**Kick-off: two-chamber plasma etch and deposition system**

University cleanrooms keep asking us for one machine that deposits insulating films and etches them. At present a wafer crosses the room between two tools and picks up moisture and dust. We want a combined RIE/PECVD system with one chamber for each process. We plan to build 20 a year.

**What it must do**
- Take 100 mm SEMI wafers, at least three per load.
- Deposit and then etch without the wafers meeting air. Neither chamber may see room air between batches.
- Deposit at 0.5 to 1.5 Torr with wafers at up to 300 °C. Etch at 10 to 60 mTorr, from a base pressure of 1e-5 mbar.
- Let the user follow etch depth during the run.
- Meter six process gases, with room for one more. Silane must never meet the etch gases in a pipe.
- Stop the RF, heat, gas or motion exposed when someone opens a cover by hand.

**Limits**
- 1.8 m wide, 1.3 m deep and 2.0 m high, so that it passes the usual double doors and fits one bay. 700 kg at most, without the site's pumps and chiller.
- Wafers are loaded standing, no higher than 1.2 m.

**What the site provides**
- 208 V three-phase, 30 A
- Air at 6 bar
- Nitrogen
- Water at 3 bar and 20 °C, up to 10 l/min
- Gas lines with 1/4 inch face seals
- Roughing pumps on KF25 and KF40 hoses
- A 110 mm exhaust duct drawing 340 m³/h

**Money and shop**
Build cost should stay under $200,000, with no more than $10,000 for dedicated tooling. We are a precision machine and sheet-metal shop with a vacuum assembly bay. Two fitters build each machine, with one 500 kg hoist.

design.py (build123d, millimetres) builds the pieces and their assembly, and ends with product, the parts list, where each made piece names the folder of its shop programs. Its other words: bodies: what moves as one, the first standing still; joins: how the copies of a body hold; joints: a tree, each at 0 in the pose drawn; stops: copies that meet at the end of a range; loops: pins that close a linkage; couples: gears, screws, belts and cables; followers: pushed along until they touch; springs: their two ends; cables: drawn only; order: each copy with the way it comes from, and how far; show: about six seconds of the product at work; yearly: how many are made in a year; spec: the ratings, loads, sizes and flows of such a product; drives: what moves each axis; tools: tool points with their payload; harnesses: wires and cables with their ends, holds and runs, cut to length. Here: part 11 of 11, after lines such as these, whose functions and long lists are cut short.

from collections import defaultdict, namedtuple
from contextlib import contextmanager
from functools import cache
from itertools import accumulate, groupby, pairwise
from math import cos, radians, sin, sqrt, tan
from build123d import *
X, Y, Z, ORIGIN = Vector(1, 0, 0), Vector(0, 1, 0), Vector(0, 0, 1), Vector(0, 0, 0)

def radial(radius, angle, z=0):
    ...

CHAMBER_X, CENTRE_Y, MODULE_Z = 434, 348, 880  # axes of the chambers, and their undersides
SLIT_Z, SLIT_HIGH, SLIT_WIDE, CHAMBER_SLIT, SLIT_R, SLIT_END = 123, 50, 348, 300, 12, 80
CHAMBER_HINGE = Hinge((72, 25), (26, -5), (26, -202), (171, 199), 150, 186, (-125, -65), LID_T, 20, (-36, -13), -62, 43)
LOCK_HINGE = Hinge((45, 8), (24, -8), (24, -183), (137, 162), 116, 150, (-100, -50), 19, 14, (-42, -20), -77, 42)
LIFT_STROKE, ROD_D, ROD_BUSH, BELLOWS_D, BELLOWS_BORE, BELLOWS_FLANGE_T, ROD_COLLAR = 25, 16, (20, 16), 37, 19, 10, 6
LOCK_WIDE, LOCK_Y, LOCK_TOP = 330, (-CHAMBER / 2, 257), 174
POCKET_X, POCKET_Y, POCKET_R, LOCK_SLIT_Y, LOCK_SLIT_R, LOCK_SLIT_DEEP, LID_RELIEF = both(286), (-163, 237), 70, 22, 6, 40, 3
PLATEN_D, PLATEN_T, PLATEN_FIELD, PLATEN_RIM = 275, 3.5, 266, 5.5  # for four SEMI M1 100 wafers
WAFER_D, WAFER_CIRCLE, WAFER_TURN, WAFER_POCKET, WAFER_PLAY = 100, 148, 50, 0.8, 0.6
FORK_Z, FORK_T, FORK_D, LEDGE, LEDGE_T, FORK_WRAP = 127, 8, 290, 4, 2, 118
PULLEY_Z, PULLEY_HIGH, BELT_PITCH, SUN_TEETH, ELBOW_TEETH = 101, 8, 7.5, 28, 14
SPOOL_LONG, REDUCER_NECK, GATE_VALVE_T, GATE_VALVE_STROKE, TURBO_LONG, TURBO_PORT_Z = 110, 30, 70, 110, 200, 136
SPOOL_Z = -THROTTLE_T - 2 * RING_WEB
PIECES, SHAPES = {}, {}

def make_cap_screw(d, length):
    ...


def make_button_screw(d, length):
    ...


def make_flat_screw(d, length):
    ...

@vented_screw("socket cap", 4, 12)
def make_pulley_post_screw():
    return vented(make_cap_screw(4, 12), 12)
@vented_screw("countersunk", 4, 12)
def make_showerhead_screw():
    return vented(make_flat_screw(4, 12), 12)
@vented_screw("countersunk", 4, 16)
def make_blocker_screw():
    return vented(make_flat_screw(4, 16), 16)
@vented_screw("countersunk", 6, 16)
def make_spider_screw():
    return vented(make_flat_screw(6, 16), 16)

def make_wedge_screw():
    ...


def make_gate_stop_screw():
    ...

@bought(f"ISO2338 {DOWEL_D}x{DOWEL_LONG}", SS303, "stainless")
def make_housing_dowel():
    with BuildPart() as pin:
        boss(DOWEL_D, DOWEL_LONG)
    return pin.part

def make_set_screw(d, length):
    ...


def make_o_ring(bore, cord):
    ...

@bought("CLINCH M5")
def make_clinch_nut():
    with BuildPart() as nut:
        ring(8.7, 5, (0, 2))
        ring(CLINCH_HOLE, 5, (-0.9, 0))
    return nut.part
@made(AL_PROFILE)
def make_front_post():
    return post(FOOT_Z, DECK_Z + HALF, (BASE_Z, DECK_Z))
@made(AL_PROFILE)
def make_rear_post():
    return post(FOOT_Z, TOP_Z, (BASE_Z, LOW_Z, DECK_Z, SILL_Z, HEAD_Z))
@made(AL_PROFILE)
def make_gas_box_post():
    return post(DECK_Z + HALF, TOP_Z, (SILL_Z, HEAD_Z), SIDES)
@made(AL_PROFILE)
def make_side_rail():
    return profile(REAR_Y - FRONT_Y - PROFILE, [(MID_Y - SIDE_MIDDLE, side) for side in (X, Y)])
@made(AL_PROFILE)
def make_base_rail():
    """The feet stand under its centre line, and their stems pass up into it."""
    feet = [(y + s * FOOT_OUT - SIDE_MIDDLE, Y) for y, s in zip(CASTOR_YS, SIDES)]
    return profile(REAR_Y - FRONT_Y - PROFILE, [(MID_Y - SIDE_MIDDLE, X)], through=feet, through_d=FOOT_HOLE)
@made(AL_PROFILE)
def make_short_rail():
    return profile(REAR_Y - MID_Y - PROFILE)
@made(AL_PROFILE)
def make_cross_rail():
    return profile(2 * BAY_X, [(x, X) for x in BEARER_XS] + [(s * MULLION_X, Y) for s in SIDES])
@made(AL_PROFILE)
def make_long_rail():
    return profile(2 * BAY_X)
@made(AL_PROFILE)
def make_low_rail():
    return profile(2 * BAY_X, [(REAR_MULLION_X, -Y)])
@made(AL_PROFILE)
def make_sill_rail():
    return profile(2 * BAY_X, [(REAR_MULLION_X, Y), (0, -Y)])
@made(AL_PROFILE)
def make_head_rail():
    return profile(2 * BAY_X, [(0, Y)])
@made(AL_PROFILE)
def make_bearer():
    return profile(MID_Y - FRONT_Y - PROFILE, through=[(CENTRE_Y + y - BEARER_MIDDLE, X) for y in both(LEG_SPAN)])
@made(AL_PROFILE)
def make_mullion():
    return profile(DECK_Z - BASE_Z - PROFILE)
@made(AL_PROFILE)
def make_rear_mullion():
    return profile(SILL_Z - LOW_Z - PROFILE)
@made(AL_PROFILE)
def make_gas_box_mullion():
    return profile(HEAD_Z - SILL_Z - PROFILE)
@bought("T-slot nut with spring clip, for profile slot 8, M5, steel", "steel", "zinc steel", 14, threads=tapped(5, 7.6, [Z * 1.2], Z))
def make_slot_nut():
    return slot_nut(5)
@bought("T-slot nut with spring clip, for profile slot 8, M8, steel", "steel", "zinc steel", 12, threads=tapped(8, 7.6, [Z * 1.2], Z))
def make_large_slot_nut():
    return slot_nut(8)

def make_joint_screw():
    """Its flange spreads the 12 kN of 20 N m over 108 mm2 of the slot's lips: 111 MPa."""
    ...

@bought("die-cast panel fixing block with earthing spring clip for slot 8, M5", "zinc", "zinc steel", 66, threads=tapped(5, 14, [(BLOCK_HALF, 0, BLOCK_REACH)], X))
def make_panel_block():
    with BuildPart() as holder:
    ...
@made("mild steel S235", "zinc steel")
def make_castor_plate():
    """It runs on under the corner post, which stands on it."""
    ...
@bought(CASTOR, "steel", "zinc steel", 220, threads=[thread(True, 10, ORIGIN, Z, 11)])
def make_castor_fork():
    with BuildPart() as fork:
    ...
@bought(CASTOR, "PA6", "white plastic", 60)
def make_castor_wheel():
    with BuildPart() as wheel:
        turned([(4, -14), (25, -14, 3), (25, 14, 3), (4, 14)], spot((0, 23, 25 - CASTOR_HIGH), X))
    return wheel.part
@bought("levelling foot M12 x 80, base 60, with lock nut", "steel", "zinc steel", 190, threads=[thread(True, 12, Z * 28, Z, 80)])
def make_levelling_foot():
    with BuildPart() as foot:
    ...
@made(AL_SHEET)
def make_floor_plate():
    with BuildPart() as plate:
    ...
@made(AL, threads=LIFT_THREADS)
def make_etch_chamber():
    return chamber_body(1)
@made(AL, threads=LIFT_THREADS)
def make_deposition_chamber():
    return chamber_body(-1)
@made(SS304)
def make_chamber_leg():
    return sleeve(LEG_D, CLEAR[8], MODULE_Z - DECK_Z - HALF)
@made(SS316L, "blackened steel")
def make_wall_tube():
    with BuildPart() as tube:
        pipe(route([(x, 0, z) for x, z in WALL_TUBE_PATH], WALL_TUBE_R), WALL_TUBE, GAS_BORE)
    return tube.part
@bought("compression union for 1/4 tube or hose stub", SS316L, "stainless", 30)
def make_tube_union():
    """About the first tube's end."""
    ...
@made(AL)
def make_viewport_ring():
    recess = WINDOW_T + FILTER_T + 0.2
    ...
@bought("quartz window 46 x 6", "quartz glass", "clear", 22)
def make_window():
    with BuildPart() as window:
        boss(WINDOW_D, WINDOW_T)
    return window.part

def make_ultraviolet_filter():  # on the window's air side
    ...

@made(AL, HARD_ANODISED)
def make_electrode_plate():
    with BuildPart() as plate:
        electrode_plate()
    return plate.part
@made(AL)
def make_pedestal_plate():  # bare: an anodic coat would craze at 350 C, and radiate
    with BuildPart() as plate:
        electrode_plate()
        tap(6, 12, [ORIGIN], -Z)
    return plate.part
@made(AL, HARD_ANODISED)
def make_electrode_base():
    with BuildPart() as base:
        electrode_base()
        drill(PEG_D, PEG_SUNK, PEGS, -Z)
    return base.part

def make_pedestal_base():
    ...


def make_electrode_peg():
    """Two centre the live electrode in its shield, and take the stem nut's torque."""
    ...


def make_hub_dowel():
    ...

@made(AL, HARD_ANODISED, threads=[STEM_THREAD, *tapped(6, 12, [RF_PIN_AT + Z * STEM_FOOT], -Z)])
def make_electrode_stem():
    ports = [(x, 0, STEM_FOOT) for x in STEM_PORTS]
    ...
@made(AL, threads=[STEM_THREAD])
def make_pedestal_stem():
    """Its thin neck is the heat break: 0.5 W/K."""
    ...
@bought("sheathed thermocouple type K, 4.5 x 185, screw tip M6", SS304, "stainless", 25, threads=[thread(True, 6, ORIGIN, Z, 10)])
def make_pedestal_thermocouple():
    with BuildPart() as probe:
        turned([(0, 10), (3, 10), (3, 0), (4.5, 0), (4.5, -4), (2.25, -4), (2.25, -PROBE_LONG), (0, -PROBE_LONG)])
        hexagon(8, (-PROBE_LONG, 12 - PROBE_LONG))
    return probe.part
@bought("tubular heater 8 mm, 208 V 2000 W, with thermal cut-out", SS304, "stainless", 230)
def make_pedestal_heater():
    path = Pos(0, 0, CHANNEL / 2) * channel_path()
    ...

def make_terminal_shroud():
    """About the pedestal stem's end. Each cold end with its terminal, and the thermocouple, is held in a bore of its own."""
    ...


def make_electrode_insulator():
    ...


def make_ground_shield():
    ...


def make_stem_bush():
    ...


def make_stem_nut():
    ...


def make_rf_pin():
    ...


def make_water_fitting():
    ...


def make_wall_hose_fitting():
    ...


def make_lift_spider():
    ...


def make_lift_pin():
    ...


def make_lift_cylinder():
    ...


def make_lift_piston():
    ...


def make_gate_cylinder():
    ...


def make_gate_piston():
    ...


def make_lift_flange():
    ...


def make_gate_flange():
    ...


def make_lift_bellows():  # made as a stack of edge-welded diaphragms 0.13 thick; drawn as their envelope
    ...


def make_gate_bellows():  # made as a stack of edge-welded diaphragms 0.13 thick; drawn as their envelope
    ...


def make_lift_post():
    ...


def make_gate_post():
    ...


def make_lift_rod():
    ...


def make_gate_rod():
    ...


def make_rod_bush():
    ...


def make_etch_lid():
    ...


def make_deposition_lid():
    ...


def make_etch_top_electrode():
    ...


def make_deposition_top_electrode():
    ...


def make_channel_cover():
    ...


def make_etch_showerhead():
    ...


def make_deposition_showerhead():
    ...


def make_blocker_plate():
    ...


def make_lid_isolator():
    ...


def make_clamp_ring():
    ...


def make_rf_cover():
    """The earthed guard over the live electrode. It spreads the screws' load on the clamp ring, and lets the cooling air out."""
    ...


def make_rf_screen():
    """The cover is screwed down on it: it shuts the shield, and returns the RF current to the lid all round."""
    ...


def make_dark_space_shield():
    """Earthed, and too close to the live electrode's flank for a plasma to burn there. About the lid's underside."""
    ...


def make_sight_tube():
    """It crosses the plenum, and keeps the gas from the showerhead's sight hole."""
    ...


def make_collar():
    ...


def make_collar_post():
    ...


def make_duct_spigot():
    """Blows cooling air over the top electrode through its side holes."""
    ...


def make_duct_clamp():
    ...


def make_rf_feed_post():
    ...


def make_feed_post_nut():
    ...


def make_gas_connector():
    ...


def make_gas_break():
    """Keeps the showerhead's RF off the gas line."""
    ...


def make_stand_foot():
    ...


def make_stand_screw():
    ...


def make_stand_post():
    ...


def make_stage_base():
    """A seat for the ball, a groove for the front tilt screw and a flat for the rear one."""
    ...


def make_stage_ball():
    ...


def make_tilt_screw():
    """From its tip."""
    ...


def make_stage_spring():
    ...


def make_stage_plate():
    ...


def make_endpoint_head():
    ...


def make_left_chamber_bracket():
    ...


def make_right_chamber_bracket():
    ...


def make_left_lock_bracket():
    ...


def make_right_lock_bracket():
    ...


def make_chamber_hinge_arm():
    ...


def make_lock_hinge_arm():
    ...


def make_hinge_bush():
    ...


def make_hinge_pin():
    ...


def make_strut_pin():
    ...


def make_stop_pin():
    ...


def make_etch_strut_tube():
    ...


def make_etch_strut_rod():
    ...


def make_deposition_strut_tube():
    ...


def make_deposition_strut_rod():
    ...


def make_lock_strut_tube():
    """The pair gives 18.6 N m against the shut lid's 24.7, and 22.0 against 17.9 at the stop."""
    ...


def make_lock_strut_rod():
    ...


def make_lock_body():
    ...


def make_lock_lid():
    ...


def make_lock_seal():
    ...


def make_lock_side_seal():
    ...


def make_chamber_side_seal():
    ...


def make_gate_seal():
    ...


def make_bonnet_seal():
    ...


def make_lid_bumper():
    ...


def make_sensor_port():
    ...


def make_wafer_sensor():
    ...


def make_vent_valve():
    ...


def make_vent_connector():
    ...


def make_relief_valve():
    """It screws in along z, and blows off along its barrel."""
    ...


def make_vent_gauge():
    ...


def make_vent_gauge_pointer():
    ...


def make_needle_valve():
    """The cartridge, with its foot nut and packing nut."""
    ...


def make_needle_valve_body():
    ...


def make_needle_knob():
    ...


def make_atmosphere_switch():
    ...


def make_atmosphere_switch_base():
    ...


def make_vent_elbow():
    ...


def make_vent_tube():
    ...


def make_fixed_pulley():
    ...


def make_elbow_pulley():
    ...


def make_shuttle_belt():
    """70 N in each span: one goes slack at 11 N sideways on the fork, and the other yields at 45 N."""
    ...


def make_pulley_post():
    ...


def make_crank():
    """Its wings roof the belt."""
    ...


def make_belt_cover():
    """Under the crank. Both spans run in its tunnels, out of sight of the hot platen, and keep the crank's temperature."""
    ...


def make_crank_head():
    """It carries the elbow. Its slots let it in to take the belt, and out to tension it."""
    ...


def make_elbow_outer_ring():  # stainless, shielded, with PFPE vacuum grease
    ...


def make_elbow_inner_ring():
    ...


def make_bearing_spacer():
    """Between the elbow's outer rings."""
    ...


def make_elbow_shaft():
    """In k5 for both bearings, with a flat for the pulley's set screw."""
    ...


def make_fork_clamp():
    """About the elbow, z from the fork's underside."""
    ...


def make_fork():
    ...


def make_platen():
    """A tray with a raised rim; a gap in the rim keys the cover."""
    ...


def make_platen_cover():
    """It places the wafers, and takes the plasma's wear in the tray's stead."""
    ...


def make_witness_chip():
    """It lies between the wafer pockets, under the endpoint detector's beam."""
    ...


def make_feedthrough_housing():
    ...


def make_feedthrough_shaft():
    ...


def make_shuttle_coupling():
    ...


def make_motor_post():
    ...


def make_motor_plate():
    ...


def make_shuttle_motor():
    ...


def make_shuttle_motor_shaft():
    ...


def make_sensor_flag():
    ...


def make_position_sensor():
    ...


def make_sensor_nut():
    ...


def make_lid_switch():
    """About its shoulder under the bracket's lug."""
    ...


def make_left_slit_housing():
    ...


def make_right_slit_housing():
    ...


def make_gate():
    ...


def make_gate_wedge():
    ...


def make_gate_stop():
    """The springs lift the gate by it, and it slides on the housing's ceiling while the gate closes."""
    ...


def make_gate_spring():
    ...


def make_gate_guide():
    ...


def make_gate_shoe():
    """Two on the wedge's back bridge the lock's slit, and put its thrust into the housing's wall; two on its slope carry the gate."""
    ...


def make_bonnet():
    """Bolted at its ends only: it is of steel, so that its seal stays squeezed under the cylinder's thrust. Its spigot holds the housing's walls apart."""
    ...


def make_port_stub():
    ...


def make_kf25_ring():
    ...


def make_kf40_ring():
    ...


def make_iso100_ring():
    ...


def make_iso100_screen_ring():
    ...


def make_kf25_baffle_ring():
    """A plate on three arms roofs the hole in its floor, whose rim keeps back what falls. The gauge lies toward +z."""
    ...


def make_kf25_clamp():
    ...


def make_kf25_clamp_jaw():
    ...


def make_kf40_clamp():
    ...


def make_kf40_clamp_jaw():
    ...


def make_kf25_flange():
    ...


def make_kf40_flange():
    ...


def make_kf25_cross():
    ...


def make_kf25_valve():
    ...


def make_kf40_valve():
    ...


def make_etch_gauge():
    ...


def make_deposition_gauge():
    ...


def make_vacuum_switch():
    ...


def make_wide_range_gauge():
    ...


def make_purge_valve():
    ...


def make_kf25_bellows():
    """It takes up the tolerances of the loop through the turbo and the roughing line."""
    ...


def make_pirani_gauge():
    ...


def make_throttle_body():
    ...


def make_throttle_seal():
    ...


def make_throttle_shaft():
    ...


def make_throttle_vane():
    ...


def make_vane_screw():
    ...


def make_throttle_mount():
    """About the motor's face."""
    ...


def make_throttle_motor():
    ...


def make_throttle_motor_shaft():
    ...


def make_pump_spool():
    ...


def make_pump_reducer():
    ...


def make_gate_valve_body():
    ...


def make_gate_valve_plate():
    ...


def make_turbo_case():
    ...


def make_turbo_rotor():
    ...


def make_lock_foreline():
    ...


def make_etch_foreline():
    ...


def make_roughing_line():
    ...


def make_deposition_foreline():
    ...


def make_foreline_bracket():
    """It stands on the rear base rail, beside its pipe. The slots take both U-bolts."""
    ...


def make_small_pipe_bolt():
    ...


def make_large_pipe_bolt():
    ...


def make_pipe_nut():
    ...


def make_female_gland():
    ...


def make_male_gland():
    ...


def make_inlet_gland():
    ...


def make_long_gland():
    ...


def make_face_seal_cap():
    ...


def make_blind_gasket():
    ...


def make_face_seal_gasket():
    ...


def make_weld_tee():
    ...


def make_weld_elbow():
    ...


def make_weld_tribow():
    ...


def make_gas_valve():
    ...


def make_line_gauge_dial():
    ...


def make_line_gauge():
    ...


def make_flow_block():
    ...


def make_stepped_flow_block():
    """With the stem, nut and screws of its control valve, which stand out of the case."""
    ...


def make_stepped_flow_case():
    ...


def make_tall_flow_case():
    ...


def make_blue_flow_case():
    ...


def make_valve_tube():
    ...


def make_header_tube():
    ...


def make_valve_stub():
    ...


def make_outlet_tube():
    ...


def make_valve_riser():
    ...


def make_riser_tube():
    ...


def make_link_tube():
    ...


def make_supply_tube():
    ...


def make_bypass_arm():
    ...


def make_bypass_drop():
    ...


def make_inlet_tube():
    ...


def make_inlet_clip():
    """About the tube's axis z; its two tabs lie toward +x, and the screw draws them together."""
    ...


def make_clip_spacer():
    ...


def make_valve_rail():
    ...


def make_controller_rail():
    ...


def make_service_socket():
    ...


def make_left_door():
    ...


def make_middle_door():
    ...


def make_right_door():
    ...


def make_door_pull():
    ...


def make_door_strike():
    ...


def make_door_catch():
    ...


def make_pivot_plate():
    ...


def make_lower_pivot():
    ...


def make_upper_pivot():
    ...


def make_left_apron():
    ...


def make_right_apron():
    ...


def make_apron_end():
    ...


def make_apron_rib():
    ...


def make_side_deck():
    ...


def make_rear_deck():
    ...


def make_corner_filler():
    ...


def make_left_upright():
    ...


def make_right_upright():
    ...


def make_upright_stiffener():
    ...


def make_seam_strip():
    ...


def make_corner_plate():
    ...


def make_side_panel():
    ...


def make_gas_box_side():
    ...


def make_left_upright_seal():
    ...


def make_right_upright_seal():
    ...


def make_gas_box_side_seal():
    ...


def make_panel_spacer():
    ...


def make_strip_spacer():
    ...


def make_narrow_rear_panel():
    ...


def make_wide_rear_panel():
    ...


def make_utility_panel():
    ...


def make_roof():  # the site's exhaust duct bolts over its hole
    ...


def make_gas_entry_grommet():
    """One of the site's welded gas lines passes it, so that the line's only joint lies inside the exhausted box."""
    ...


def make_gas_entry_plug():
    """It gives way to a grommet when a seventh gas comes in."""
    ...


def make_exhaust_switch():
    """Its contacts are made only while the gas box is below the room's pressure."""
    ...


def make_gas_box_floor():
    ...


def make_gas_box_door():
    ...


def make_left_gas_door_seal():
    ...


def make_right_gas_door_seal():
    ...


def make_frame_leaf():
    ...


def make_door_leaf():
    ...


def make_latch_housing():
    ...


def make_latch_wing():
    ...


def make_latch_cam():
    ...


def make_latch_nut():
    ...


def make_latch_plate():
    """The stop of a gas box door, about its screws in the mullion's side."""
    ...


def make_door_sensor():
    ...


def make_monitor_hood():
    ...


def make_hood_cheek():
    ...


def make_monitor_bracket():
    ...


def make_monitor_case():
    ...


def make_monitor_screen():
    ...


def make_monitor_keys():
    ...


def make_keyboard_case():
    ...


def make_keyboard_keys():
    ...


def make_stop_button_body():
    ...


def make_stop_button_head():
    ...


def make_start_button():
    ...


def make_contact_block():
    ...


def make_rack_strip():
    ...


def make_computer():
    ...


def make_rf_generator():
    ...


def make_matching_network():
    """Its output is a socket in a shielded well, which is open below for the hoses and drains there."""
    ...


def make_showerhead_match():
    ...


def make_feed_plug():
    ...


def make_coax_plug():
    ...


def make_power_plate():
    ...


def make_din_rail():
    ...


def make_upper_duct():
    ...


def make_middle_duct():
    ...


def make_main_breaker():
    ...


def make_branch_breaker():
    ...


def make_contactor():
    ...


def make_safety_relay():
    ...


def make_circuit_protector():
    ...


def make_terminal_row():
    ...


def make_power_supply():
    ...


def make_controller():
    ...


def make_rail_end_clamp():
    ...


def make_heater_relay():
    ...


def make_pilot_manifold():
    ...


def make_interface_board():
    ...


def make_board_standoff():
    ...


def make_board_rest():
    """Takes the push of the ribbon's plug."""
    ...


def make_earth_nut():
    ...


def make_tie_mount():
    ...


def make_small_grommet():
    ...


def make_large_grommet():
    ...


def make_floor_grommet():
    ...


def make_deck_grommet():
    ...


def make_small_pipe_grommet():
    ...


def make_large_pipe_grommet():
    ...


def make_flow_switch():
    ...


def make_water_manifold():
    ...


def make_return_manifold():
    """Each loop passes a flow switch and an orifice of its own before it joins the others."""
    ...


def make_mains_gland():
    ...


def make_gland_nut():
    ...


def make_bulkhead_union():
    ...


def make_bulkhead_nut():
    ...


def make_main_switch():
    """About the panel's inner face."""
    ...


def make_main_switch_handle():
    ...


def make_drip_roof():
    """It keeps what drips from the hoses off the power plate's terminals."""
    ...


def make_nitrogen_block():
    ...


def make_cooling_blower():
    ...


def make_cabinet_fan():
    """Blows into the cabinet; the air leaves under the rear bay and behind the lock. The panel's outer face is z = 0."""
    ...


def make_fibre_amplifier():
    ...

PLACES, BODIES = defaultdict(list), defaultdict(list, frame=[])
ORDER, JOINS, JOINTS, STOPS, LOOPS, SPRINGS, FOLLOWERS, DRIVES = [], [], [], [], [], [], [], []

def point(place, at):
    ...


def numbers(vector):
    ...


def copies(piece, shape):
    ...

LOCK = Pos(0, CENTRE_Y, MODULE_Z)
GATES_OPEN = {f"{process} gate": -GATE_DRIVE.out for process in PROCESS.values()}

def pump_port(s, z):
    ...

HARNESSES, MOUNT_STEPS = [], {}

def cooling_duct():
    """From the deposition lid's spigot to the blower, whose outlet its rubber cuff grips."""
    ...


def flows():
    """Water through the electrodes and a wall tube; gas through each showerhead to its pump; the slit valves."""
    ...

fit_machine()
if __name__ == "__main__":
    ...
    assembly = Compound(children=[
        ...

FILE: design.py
        *copies("Electrode insulator", make_electrode_insulator()),  # Electrode insulator
        *copies("Ground shield", make_ground_shield()),  # Ground shield
        *copies("Stem bush", make_stem_bush()),  # Stem bush
        *copies("Stem nut", make_stem_nut()),  # Stem nut
        *copies("RF pin", make_rf_pin()),  # RF pin
        *copies("Water fitting", make_water_fitting()),  # Water fitting
        *copies("Wall hose fitting", make_wall_hose_fitting()),  # Wall hose fitting
        *copies("Lift spider", make_lift_spider()),  # Lift spider
        *copies("Lift pin", make_lift_pin()),  # Lift pin
        *copies("Lift cylinder", make_lift_cylinder()),  # Lift cylinder
        *copies("Lift piston", make_lift_piston()),  # Lift piston
        *copies("Gate cylinder", make_gate_cylinder()),  # Gate cylinder
        *copies("Gate piston", make_gate_piston()),  # Gate piston

        *copies("Lift flange", make_lift_flange()),  # Lift flange
        *copies("Gate flange", make_gate_flange()),  # Gate flange
        *copies("Lift bellows", make_lift_bellows()),  # Lift bellows
        *copies("Gate bellows", make_gate_bellows()),  # Gate bellows
        *copies("Lift post", make_lift_post()),  # Lift post
        *copies("Gate post", make_gate_post()),  # Gate post
        *copies("Lift rod", make_lift_rod()),  # Lift rod
        *copies("Gate rod", make_gate_rod()),  # Gate rod
        *copies("Rod bush", make_rod_bush()),  # Rod bush
        *copies("Etch lid", make_etch_lid()),  # Etch lid
        *copies("Deposition lid", make_deposition_lid()),  # Deposition lid
        *copies("Etch top electrode", make_etch_top_electrode()),  # Etch top electrode
        *copies("Deposition top electrode", make_deposition_top_electrode()),  # Deposition top electrode
        *copies("Channel cover", make_channel_cover()),  # Channel cover
        *copies("Etch showerhead", make_etch_showerhead()),  # Etch showerhead
        *copies("Deposition showerhead", make_deposition_showerhead()),  # Deposition showerhead
        *copies("Blocker plate", make_blocker_plate()),  # Blocker plate
        *copies("Lid isolator", make_lid_isolator()),  # Lid isolator
        *copies("Clamp ring", make_clamp_ring()),  # Clamp ring
        *copies("RF cover", make_rf_cover()),  # RF cover
        *copies("Collar", make_collar()),  # Collar
        *copies("Collar post", make_collar_post()),  # Collar post
        *copies("Duct spigot", make_duct_spigot()),  # Duct spigot
        *copies("Duct clamp", make_duct_clamp()),  # Duct clamp
        *copies("RF feed post", make_rf_feed_post()),  # RF feed post
        *copies("Gas connector", make_gas_connector()),  # Gas connector
        *copies("Gas break", make_gas_break()),  # Gas break
        *copies("Stand foot", make_stand_foot()),  # Stand foot
        *copies("Stand post", make_stand_post()),  # Stand post
        *copies("Stage base", make_stage_base()),  # Stage base
        *copies("Stand screw", make_stand_screw()),  # Stand screw
        *copies("Stage ball", make_stage_ball()),  # Stage ball
        *copies("Tilt screw", make_tilt_screw()),  # Tilt screw
        *copies("Stage spring", make_stage_spring()),  # Stage spring
        *copies("Stage plate", make_stage_plate()),  # Stage plate
        *copies("Endpoint head", make_endpoint_head()),  # Endpoint head
        *copies("Left chamber bracket", make_left_chamber_bracket()),  # Left chamber bracket
        *copies("Right chamber bracket", make_right_chamber_bracket()),  # Right chamber bracket
        *copies("Left lock bracket", make_left_lock_bracket()),  # Left lock bracket
        *copies("Right lock bracket", make_right_lock_bracket()),  # Right lock bracket
        *copies("Chamber hinge arm", make_chamber_hinge_arm()),  # Chamber hinge arm
        *copies("Lock hinge arm", make_lock_hinge_arm()),  # Lock hinge arm
        *copies("Hinge bush", make_hinge_bush()),  # Hinge bush
        *copies("Hinge pin", make_hinge_pin()),  # Hinge pin
        *copies("Strut pin", make_strut_pin()),  # Strut pin
        *copies("Stop pin", make_stop_pin()),  # Stop pin
        *copies("Etch strut tube", make_etch_strut_tube()),  # Etch strut tube
        *copies("Etch strut rod", make_etch_strut_rod()),  # Etch strut rod
        *copies("Deposition strut tube", make_deposition_strut_tube()),  # Deposition strut tube
        *copies("Deposition strut rod", make_deposition_strut_rod()),  # Deposition strut rod
        *copies("Lock strut tube", make_lock_strut_tube()),  # Lock strut tube
        *copies("Lock strut rod", make_lock_strut_rod()),  # Lock strut rod
        *copies("Lock body", make_lock_body()),  # Lock body
        *copies("Lock lid", make_lock_lid()),  # Lock lid
        *copies("Lock seal", make_lock_seal()),  # Lock seal
        *copies("Lock side seal", make_lock_side_seal()),  # Lock side seal
        *copies("Chamber side seal", make_chamber_side_seal()),  # Chamber side seal
        *copies("Gate seal", make_gate_seal()),  # Gate seal
        *copies("Bonnet seal", make_bonnet_seal()),  # Bonnet seal
        *copies("Lid bumper", make_lid_bumper()),  # Lid bumper
        *copies("Sensor port", make_sensor_port()),  # Sensor port
        *copies("Wafer sensor", make_wafer_sensor()),  # Wafer sensor
        *copies("Vent valve", make_vent_valve()),  # Vent valve
        *copies("Needle valve", make_needle_valve()),  # Needle valve
        *copies("Needle knob", make_needle_knob()),  # Needle knob
        *copies("Atmosphere switch", make_atmosphere_switch()),  # Atmosphere switch
        *copies("Vent elbow", make_vent_elbow()),  # Vent elbow
        *copies("Vent tube", make_vent_tube()),  # Vent tube
        *copies("Vent connector", make_vent_connector()),  # Vent connector
        *copies("Relief valve", make_relief_valve()),  # Relief valve
        *copies("Vent gauge", make_vent_gauge()),  # Vent gauge
        *copies("Vent gauge pointer", make_vent_gauge_pointer()),  # Vent gauge pointer
        *copies("Needle valve body", make_needle_valve_body()),  # Needle valve body
        *copies("Atmosphere switch base", make_atmosphere_switch_base()),  # Atmosphere switch base
        *copies("Fixed pulley", make_fixed_pulley()),  # Fixed pulley
        *copies("Elbow pulley", make_elbow_pulley()),  # Elbow pulley
        *copies("Shuttle belt", make_shuttle_belt()),  # Shuttle belt
        *copies("Pulley post", make_pulley_post()),  # Pulley post
        *copies("Crank", make_crank()),  # Crank
        *copies("Elbow outer ring", make_elbow_outer_ring()),  # Elbow outer ring
        *copies("Elbow inner ring", make_elbow_inner_ring()),  # Elbow inner ring
        *copies("Bearing spacer", make_bearing_spacer()),  # Bearing spacer
        *copies("Elbow shaft", make_elbow_shaft()),  # Elbow shaft
        *copies("Fork clamp", make_fork_clamp()),  # Fork clamp
        *copies("Fork", make_fork()),  # Fork
        *copies("Platen", make_platen()),  # Platen
        *copies("Platen cover", make_platen_cover()),  # Platen cover
        *copies("Feedthrough housing", make_feedthrough_housing()),  # Feedthrough housing
        *copies("Feedthrough shaft", make_feedthrough_shaft()),  # Feedthrough shaft
        *copies("Shuttle coupling", make_shuttle_coupling()),  # Shuttle coupling
        *copies("Motor post", make_motor_post()),  # Motor post
        *copies("Motor plate", make_motor_plate()),  # Motor plate
        *copies("Shuttle motor", make_shuttle_motor()),  # Shuttle motor
        *copies("Shuttle motor shaft", make_shuttle_motor_shaft()),  # Shuttle motor shaft
        *copies("Sensor flag", make_sensor_flag()),  # Sensor flag
        *copies("Position sensor", make_position_sensor()),  # Position sensor
        *copies("Sensor nut", make_sensor_nut()),  # Sensor nut
        *copies("Left slit housing", make_left_slit_housing()),  # Left slit housing
        *copies("Right slit housing", make_right_slit_housing()),  # Right slit housing
        *copies("Gate", make_gate()),  # Gate
        *copies("Gate shoe", make_gate_shoe()),  # Gate shoe
        *copies("Bonnet", make_bonnet()),  # Bonnet
        *copies("Port stub", make_port_stub()),  # Port stub
        *copies("KF25 ring", make_kf25_ring()),  # KF25 ring
        *copies("KF40 ring", make_kf40_ring()),  # KF40 ring
        *copies("ISO100 ring", make_iso100_ring()),  # ISO100 ring
        *copies("KF25 clamp", make_kf25_clamp()),  # KF25 clamp
        *copies("KF25 clamp jaw", make_kf25_clamp_jaw()),  # KF25 clamp jaw
        *copies("KF40 clamp", make_kf40_clamp()),  # KF40 clamp
        *copies("KF40 clamp jaw", make_kf40_clamp_jaw()),  # KF40 clamp jaw
        *copies("KF25 flange", make_kf25_flange()),  # KF25 flange
        *copies("KF40 flange", make_kf40_flange()),  # KF40 flange
        *copies("KF25 valve", make_kf25_valve()),  # KF25 valve
        *copies("KF40 valve", make_kf40_valve()),  # KF40 valve
        *copies("Pirani gauge", make_pirani_gauge()),  # Pirani gauge
        *copies("Throttle body", make_throttle_body()),  # Throttle body
        *copies("Throttle seal", make_throttle_seal()),  # Throttle seal
        *copies("Throttle shaft", make_throttle_shaft()),  # Throttle shaft
        *copies("Throttle vane", make_throttle_vane()),  # Throttle vane
        *copies("Vane screw", make_vane_screw()),  # Vane screw
        *copies("Throttle mount", make_throttle_mount()),  # Throttle mount
        *copies("Throttle motor", make_throttle_motor()),  # Throttle motor
        *copies("Throttle motor shaft", make_throttle_motor_shaft()),  # Throttle motor shaft
        *copies("Pump spool", make_pump_spool()),  # Pump spool
        *copies("Pump reducer", make_pump_reducer()),  # Pump reducer
        *copies("Gate valve body", make_gate_valve_body()),  # Gate valve body
        *copies("Gate valve plate", make_gate_valve_plate()),  # Gate valve plate
        *copies("Turbo case", make_turbo_case()),  # Turbo case
        *copies("Turbo rotor", make_turbo_rotor()),  # Turbo rotor
        *copies("Lock foreline", make_lock_foreline()),  # Lock foreline
        *copies("Etch foreline", make_etch_foreline()),  # Etch foreline
        *copies("Roughing line", make_roughing_line()),  # Roughing line
        *copies("Deposition foreline", make_deposition_foreline()),  # Deposition foreline
        *copies("Female gland", make_female_gland()),  # Female gland
        *copies("Male gland", make_male_gland()),  # Male gland
        *copies("Inlet gland", make_inlet_gland()),  # Inlet gland
        *copies("Long gland", make_long_gland()),  # Long gland
        *copies("Face seal cap", make_face_seal_cap()),  # Face seal cap
        *copies("Blind gasket", make_blind_gasket()),  # Blind gasket
        *copies("Weld tribow", make_weld_tribow()),  # Weld tribow
        *copies("Valve stub", make_valve_stub()),  # Valve stub
        *copies("Valve riser", make_valve_riser()),  # Valve riser
        *copies("Face seal gasket", make_face_seal_gasket()),  # Face seal gasket
        *copies("Weld tee", make_weld_tee()),  # Weld tee
        *copies("Weld elbow", make_weld_elbow()),  # Weld elbow
        *copies("Gas valve", make_gas_valve()),  # Gas valve
        *copies("Line gauge", make_line_gauge()),  # Line gauge
        *copies("Line gauge dial", make_line_gauge_dial()),  # Line gauge dial
        *copies("Flow block", make_flow_block()),  # Flow block
        *copies("Stepped flow block", make_stepped_flow_block()),  # Stepped flow block
        *copies("Stepped flow case", make_stepped_flow_case()),  # Stepped flow case
        *copies("Tall flow case", make_tall_flow_case()),  # Tall flow case
        *copies("Blue flow case", make_blue_flow_case()),  # Blue flow case
        *copies("Valve tube", make_valve_tube()),  # Valve tube
        *copies("Header tube", make_header_tube()),  # Header tube
        *copies("Outlet tube", make_outlet_tube()),  # Outlet tube
        *copies("Riser tube", make_riser_tube()),  # Riser tube
        *copies("Link tube", make_link_tube()),  # Link tube
        *copies("Supply tube", make_supply_tube()),  # Supply tube
        *copies("Bypass arm", make_bypass_arm()),  # Bypass arm
        *copies("Bypass drop", make_bypass_drop()),  # Bypass drop
        *copies("Inlet tube", make_inlet_tube()),  # Inlet tube
        *copies("Valve rail", make_valve_rail()),  # Valve rail
        *copies("Controller rail", make_controller_rail()),  # Controller rail
        *copies("Service socket", make_service_socket()),  # Service socket
        *copies("Left door", make_left_door()),  # Left door
        *copies("Middle door", make_middle_door()),  # Middle door
        *copies("Right door", make_right_door()),  # Right door
        *copies("Door pull", make_door_pull()),  # Door pull
        *copies("Door strike", make_door_strike()),  # Door strike
        *copies("Door catch", make_door_catch()),  # Door catch
        *copies("Pivot plate", make_pivot_plate()),  # Pivot plate
        *copies("Lower pivot", make_lower_pivot()),  # Lower pivot
        *copies("Upper pivot", make_upper_pivot()),  # Upper pivot
        *copies("Left apron", make_left_apron()),  # Left apron
        *copies("Right apron", make_right_apron()),  # Right apron
        *copies("Apron end", make_apron_end()),  # Apron end
        *copies("Apron rib", make_apron_rib()),  # Apron rib
        *copies("Side deck", make_side_deck()),  # Side deck
        *copies("Rear deck", make_rear_deck()),  # Rear deck
        *copies("Corner filler", make_corner_filler()),  # Corner filler
        *copies("Left upright", make_left_upright()),  # Left upright
        *copies("Right upright", make_right_upright()),  # Right upright
        *copies("Seam strip", make_seam_strip()),  # Seam strip
        *copies("Corner plate", make_corner_plate()),  # Corner plate
        *copies("Side panel", make_side_panel()),  # Side panel
        *copies("Gas box side", make_gas_box_side()),  # Gas box side
        *copies("Panel spacer", make_panel_spacer()),  # Panel spacer
        *copies("Strip spacer", make_strip_spacer()),  # Strip spacer
        *copies("Narrow rear panel", make_narrow_rear_panel()),  # Narrow rear panel
        *copies("Wide rear panel", make_wide_rear_panel()),  # Wide rear panel
        *copies("Utility panel", make_utility_panel()),  # Utility panel
        *copies("Roof", make_roof()),  # Roof
        *copies("Gas box floor", make_gas_box_floor()),  # Gas box floor
        *copies("Gas box door", make_gas_box_door()),  # Gas box door
        *copies("Frame leaf", make_frame_leaf()),  # Frame leaf
        *copies("Door leaf", make_door_leaf()),  # Door leaf
        *copies("Latch housing", make_latch_housing()),  # Latch housing
        *copies("Latch wing", make_latch_wing()),  # Latch wing
        *copies("Latch cam", make_latch_cam()),  # Latch cam
        *copies("Latch nut", make_latch_nut()),  # Latch nut
        *copies("Latch plate", make_latch_plate()),  # Latch plate
        *copies("Door sensor", make_door_sensor()),  # Door sensor
        *copies("Monitor hood", make_monitor_hood()),  # Monitor hood
        *copies("Hood cheek", make_hood_cheek()),  # Hood cheek
        *copies("Monitor bracket", make_monitor_bracket()),  # Monitor bracket
        *copies("Monitor case", make_monitor_case()),  # Monitor case
        *copies("Monitor screen", make_monitor_screen()),  # Monitor screen
        *copies("Monitor keys", make_monitor_keys()),  # Monitor keys
        *copies("Keyboard case", make_keyboard_case()),  # Keyboard case
        *copies("Keyboard keys", make_keyboard_keys()),  # Keyboard keys
        *copies("Stop button body", make_stop_button_body()),  # Stop button body
        *copies("Stop button head", make_stop_button_head()),  # Stop button head
        *copies("Start button", make_start_button()),  # Start button
        *copies("Contact block", make_contact_block()),  # Contact block
        *copies("Rack strip", make_rack_strip()),  # Rack strip
        *copies("Computer", make_computer()),  # Computer
        *copies("RF generator", make_rf_generator()),  # RF generator
        *copies("Matching network", make_matching_network()),  # Matching network
        *copies("Power plate", make_power_plate()),  # Power plate
        *copies("DIN rail", make_din_rail()),  # DIN rail
        *copies("Main breaker", make_main_breaker()),  # Main breaker
        *copies("Branch breaker", make_branch_breaker()),  # Branch breaker
        *copies("Contactor", make_contactor()),  # Contactor
        *copies("Safety relay", make_safety_relay()),  # Safety relay
        *copies("Terminal row", make_terminal_row()),  # Terminal row
        *copies("Power supply", make_power_supply()),  # Power supply
        *copies("Controller", make_controller()),  # Controller
        *copies("Rail end clamp", make_rail_end_clamp()),  # Rail end clamp
        *copies("Heater relay", make_heater_relay()),  # Heater relay
        *copies("Pilot manifold", make_pilot_manifold()),  # Pilot manifold
        *copies("Water manifold", make_water_manifold()),  # Water manifold
        *copies("Mains gland", make_mains_gland()),  # Mains gland
        *copies("Gland nut", make_gland_nut()),  # Gland nut
        *copies("Bulkhead union", make_bulkhead_union()),  # Bulkhead union
        *copies("Bulkhead nut", make_bulkhead_nut()),  # Bulkhead nut
        *copies("Cooling blower", make_cooling_blower()),  # Cooling blower
        *copies("Cabinet fan", make_cabinet_fan()),  # Cabinet fan
        *copies("Fibre amplifier", make_fibre_amplifier()),  # Fibre amplifier
        *copies("Button screw M4x6", make_button_screw(4, 6)),  # Button screw M4x6
        *copies("Button screw M4x8", make_button_screw(4, 8)),  # Button screw M4x8
        *copies("Button screw M5x8", make_button_screw(5, 8)),  # Button screw M5x8
        *copies("Button screw M5x12", make_button_screw(5, 12)),  # Button screw M5x12
        *copies("Button screw M5x16", make_button_screw(5, 16)),  # Button screw M5x16
        *copies("Button screw M5x20", make_button_screw(5, 20)),  # Button screw M5x20
        *copies("Button screw M5x30", make_button_screw(5, 30)),  # Button screw M5x30
        *copies("Button screw M8x16", make_button_screw(8, 16)),  # Button screw M8x16
        *copies("Cap screw M3x6", make_cap_screw(3, 6)),  # Cap screw M3x6
        *copies("Cap screw M3x10", make_cap_screw(3, 10)),  # Cap screw M3x10
        *copies("Cap screw M4x12", make_cap_screw(4, 12)),  # Cap screw M4x12
        *copies("Cap screw M4x16", make_cap_screw(4, 16)),  # Cap screw M4x16
        *copies("Cap screw M4x20", make_cap_screw(4, 20)),  # Cap screw M4x20
        *copies("Cap screw M4x40", make_cap_screw(4, 40)),  # Cap screw M4x40
        *copies("Cap screw M5x16", make_cap_screw(5, 16)),  # Cap screw M5x16
        *copies("Cap screw M5x20", make_cap_screw(5, 20)),  # Cap screw M5x20
        *copies("Cap screw M5x80", make_cap_screw(5, 80)),  # Cap screw M5x80
        *copies("Cap screw M6x16", make_cap_screw(6, 16)),  # Cap screw M6x16
        *copies("Cap screw M6x25", make_cap_screw(6, 25)),  # Cap screw M6x25
        *copies("Cap screw M6x30", make_cap_screw(6, 30)),  # Cap screw M6x30
        *copies("Cap screw M6x70", make_cap_screw(6, 70)),  # Cap screw M6x70
        *copies("Cap screw M6x80", make_cap_screw(6, 80)),  # Cap screw M6x80
        *copies("Cap screw M6x140", make_cap_screw(6, 140)),  # Cap screw M6x140
        *copies("Cap screw M8x22", make_cap_screw(8, 22)),  # Cap screw M8x22
        *copies("Cap screw M8x25", make_cap_screw(8, 25)),  # Cap screw M8x25
        *copies("Cap screw M8x35", make_cap_screw(8, 35)),  # Cap screw M8x35
        *copies("Cap screw M8x70", make_cap_screw(8, 70)),  # Cap screw M8x70
        *copies("Cap screw M8x110", make_cap_screw(8, 110)),  # Cap screw M8x110
        *copies("Flat screw M4x12", make_flat_screw(4, 12)),  # Flat screw M4x12
        *copies("Flat screw M6x20", make_flat_screw(6, 20)),  # Flat screw M6x20
        *copies("O-ring 18.72x2.62", make_o_ring(18.72, 2.62)),  # O-ring 18.72x2.62
        *copies("O-ring 29.82x2.62", make_o_ring(29.82, 2.62)),  # O-ring 29.82x2.62
        *copies("O-ring 37.77x2.62", make_o_ring(37.77, 2.62)),  # O-ring 37.77x2.62
        *copies("O-ring 66.27x3.53", make_o_ring(66.27, 3.53)),  # O-ring 66.27x3.53
        *copies("O-ring 91.67x3.53", make_o_ring(91.67, 3.53)),  # O-ring 91.67x3.53
        *copies("O-ring 304.39x3.53", make_o_ring(304.39, 3.53)),  # O-ring 304.39x3.53
        *copies("O-ring 354.97x5.33", make_o_ring(354.97, 5.33)),  # O-ring 354.97x5.33
        *copies("Set screw M4x6", make_set_screw(4, 6)),  # Set screw M4x6
        *copies("Upper duct", make_upper_duct()),  # Upper duct
        *copies("Middle duct", make_middle_duct()),  # Middle duct
        *copies("Circuit protector", make_circuit_protector()),  # Circuit protector
        *copies("Interface board", make_interface_board()),  # Interface board
        *copies("Board standoff", make_board_standoff()),  # Board standoff
        *copies("Board rest", make_board_rest()),  # Board rest
        *copies("Earth nut", make_earth_nut()),  # Earth nut
        *copies("Tie mount", make_tie_mount()),  # Tie mount
        *copies("Small grommet", make_small_grommet()),  # Small grommet
        *copies("Large grommet", make_large_grommet()),  # Large grommet
        *copies("Floor grommet", make_floor_grommet()),  # Floor grommet
        *copies("Deck grommet", make_deck_grommet()),  # Deck grommet
        *copies("Small pipe grommet", make_small_pipe_grommet()),  # Small pipe grommet
        *copies("Large pipe grommet", make_large_pipe_grommet()),  # Large pipe grommet
        *copies("Flow switch", make_flow_switch()),  # Flow switch
        *copies("Coax plug", make_coax_plug()),  # Coax plug
        *copies("Drip roof", make_drip_roof()),  # Drip roof
        *copies("Nitrogen block", make_nitrogen_block()),  # Nitrogen block
        *copies("Gate wedge", make_gate_wedge()),  # Gate wedge
        *copies("Wedge screw", make_wedge_screw()),  # Wedge screw
        *copies("Gate spring", make_gate_spring()),  # Gate spring
        *copies("Gate guide", make_gate_guide()),  # Gate guide
        *copies("Gate stop", make_gate_stop()),  # Gate stop
        *copies("Gate stop screw", make_gate_stop_screw()),  # Gate stop screw
        *copies("Hub dowel", make_hub_dowel()),  # Hub dowel
        *copies("Pedestal base", make_pedestal_base()),  # Pedestal base
        *copies("Vacuum switch", make_vacuum_switch()),  # Vacuum switch
        *copies("Purge valve", make_purge_valve()),  # Purge valve
        *copies("Deposition gauge", make_deposition_gauge()),  # Deposition gauge
        *copies("Electrode peg", make_electrode_peg()),  # Electrode peg
        *copies("Wide range gauge", make_wide_range_gauge()),  # Wide range gauge
        *copies("Etch gauge", make_etch_gauge()),  # Etch gauge
        *copies("Crank head", make_crank_head()),  # Crank head
        *copies("Lid switch", make_lid_switch()),  # Lid switch
        *copies("Witness chip", make_witness_chip()),  # Witness chip
        *copies("KF25 cross", make_kf25_cross()),  # KF25 cross
        *copies("KF25 bellows", make_kf25_bellows()),  # KF25 bellows
        *copies("Foreline bracket", make_foreline_bracket()),  # Foreline bracket
        *copies("Small pipe bolt", make_small_pipe_bolt()),  # Small pipe bolt
        *copies("Pipe nut", make_pipe_nut()),  # Pipe nut
        *copies("Large pipe bolt", make_large_pipe_bolt()),  # Large pipe bolt
        *copies("Dark space shield", make_dark_space_shield()),  # Dark space shield
        *copies("RF screen", make_rf_screen()),  # RF screen
        *copies("Feed post nut", make_feed_post_nut()),  # Feed post nut
        *copies("Sight tube", make_sight_tube()),  # Sight tube
        *copies("Showerhead match", make_showerhead_match()),  # Showerhead match
        *copies("Gas entry grommet", make_gas_entry_grommet()),  # Gas entry grommet
        *copies("Gas entry plug", make_gas_entry_plug()),  # Gas entry plug
        *copies("Exhaust switch", make_exhaust_switch()),  # Exhaust switch
        *copies("Main switch", make_main_switch()),  # Main switch
        *copies("Main switch handle", make_main_switch_handle()),  # Main switch handle
        *copies("Feed plug", make_feed_plug()),  # Feed plug
        *copies("Left upright seal", make_left_upright_seal()),  # Left upright seal
        *copies("Right upright seal", make_right_upright_seal()),  # Right upright seal
        *copies("Gas box side seal", make_gas_box_side_seal()),  # Gas box side seal
        *copies("Left gas door seal", make_left_gas_door_seal()),  # Left gas door seal
        *copies("Right gas door seal", make_right_gas_door_seal()),  # Right gas door seal
        *copies("Inlet clip", make_inlet_clip()),  # Inlet clip
        *copies("Clip spacer", make_clip_spacer()),  # Clip spacer
        *copies("Ultraviolet filter", make_ultraviolet_filter()),  # Ultraviolet filter
        *copies("ISO100 screen ring", make_iso100_screen_ring()),  # ISO100 screen ring
        *copies("KF25 baffle ring", make_kf25_baffle_ring()),  # KF25 baffle ring
        *copies("Terminal shroud", make_terminal_shroud()),  # Terminal shroud
        *copies("Return manifold", make_return_manifold()),  # Return manifold
        *copies("Belt cover", make_belt_cover()),  # Belt cover
        *copies("Upright stiffener", make_upright_stiffener()),  # Upright stiffener
        *copies("Joint screw", make_joint_screw()),  # Joint screw
    ])

LIDS = {"lock lid": LOCK_HINGE.swing, "etch lid": CHAMBER_HINGE.swing, "deposition lid": CHAMBER_HINGE.swing}
product = {
    "name": "Dual-chamber RIE/PECVD system",
    "yearly": 20,

    "pieces": PIECES,
    "bodies": BODIES,
    "joins": JOINS,
    "joints": JOINTS,
    "stops": STOPS,
    "loops": LOOPS,
    "springs": SPRINGS,
    # The belt rolls round the fixed pulley and turns the fork back twice as far as the crank turns: the platen runs straight.
    "couples": [{"follows": "forearm", "drive": "shuttle", "ratio": SUN_TEETH / ELBOW_TEETH, "between": ["Elbow pulley-1", "Fixed pulley-1"], "belt": "Shuttle belt-1"}],
    "followers": FOLLOWERS,
    "drives": DRIVES,
    "tools": [{"on": "Fork-1", "at": [0, CENTRE_Y, MODULE_Z + FORK_Z + LEDGE_T], "payload_kg": 1}],
    # 208 V three-phase, 30 A, through the mains gland and the padlockable main switch on the utility panel to the main breaker Q0:
    #   Q1 and contactor K1, 11 A: both RF generators, coax to the matching networks and on to the electrodes
    #   Q2, contactor K2 and the heater relay, 10 A: pedestal heater
    #   Q3: computer, monitor, cabinet fan, service socket (with its own 5 A breaker) and the 24 V supply G1
    #   Earth: from the stud on the power plate to the frame, the utility panel, the heated chamber and each unit's cord
    # 24 V, 20 A, through the channels of the protector F1: interface board, turbo drive, controller A1, safety relay K3
    # Interface board: shuttle and throttle steppers, the throttles' encoders, pilot manifold, purge valves, flow controllers, gauges, blower, reed switches and sensors
    # Safety relay, both channels: stop button, cabinet and gas box doors, both chamber lids and the gas box's exhaust switch; start needs K1 and K2 dropped
    #   It drops both contactors and +24VS, 5 A, which powers all three steppers and every valve coil and is the turbo's run permit
    #   The shuttle's driver and the gates' coils get +24VS only through the lock lid's switch
    #   Without it the gas, purge, vent and pump valves shut, and the lifts and slit gates halt where they are
    # Each chamber's vacuum switch is wired to the interlock socket of its own generator
    # Lid sensors, gauges and the flow switch of each of the four water loops bar RF, gas and heat a second time, through the controller
    # Air, 6 bar, from its bulkhead to the pilot manifold: gate and lift cylinders, vacuum valves, gas valves, vent valve
    "harnesses": HARNESSES,
    "cables": cooling_duct(),
    "order": ORDER,
    "show": [
        {"move": {**LIDS, **GATES_OPEN}, "seconds": 0.9},
        {"move": {"shuttle": 90}, "seconds": 0.8},
        {"move": {"etch lift": LIFT_STROKE}, "seconds": 0.3},
        {"move": {"etch lift": 0}, "seconds": 0.3},
        {"move": {"shuttle": -90}, "seconds": 1.3},
        {"move": {"deposition lift": LIFT_STROKE}, "seconds": 0.3},
        {"move": {"deposition lift": 0}, "seconds": 0.3},
        {"move": {"shuttle": 0}, "seconds": 0.8},
        {"move": dict.fromkeys((*LIDS, *GATES_OPEN), 0), "seconds": 0.9},
        {"move": {"gate valve": GATE_VALVE_STROKE, "etch throttle": 90, "deposition throttle": 90, "turbo rotor": 720}, "seconds": 0.5},
    ],
    "spec": {
        "size": [1600, 1150, 1776],
        "grams": 600000,  # estimate, dry, without the backing pumps and the chiller
        "mates": [
            ["KF25 flange-4", "KF25 flange"],
            ["KF40 flange-2", "KF40 flange"],
            ["Port stub-1", "KF25 flange"],
            ["Pump spool-1", "ISO-F100 flange", numbers(pump_port(1, SPOOL_Z - SPOOL_LONG).position), numbers(-Z)],
            ["Pump reducer-1", "KF40 flange", numbers(pump_port(-1, SPOOL_Z - SPOOL_LONG).position), numbers(-Z)],
            ["Lock body-1", "slit 300", numbers(point(LOCK, (LOCK_WIDE / 2, LOCK_SLIT_Y, SLIT_Z))), numbers(X)],
            ["Platen cover-1", "wafer pocket 100", numbers(point(LOCK, radial(WAFER_CIRCLE / 2, WAFER_TURN, FORK_Z + LEDGE_T + PLATEN_T + WAFER_POCKET))), numbers(Z)],
            ["Gas connector-1", "face seal 1/4 male"],
        ],
        "vacuum": ["Etch chamber-1", "Deposition chamber-1", "Lock body-1", "Left slit housing-1", "Right slit housing-1"],
        "mbar": 1e-6,
        "bake_c": 60,
        "wetted": ["Etch chamber-1", "Deposition chamber-1", "Etch showerhead-1", "Deposition showerhead-1", "Electrode plate-1", "Pedestal plate-1", "Platen-1", "Platen cover-1"],
        "meets": ["CF4", "SF6", "O2 plasma", "SiH4", "NH3", "N2O"],
        "flows": flows(),
        "bar": 6,  # pilot air
        "wafer": WAFER_D,
        "range_c": [20, 350],
        "hot": {"Pedestal heater-1": 350},  # this is the plate's; the sheath runs hotter
        "rpm": 60000,
        "volts": 208,
        "watts": 5000,
    },
}
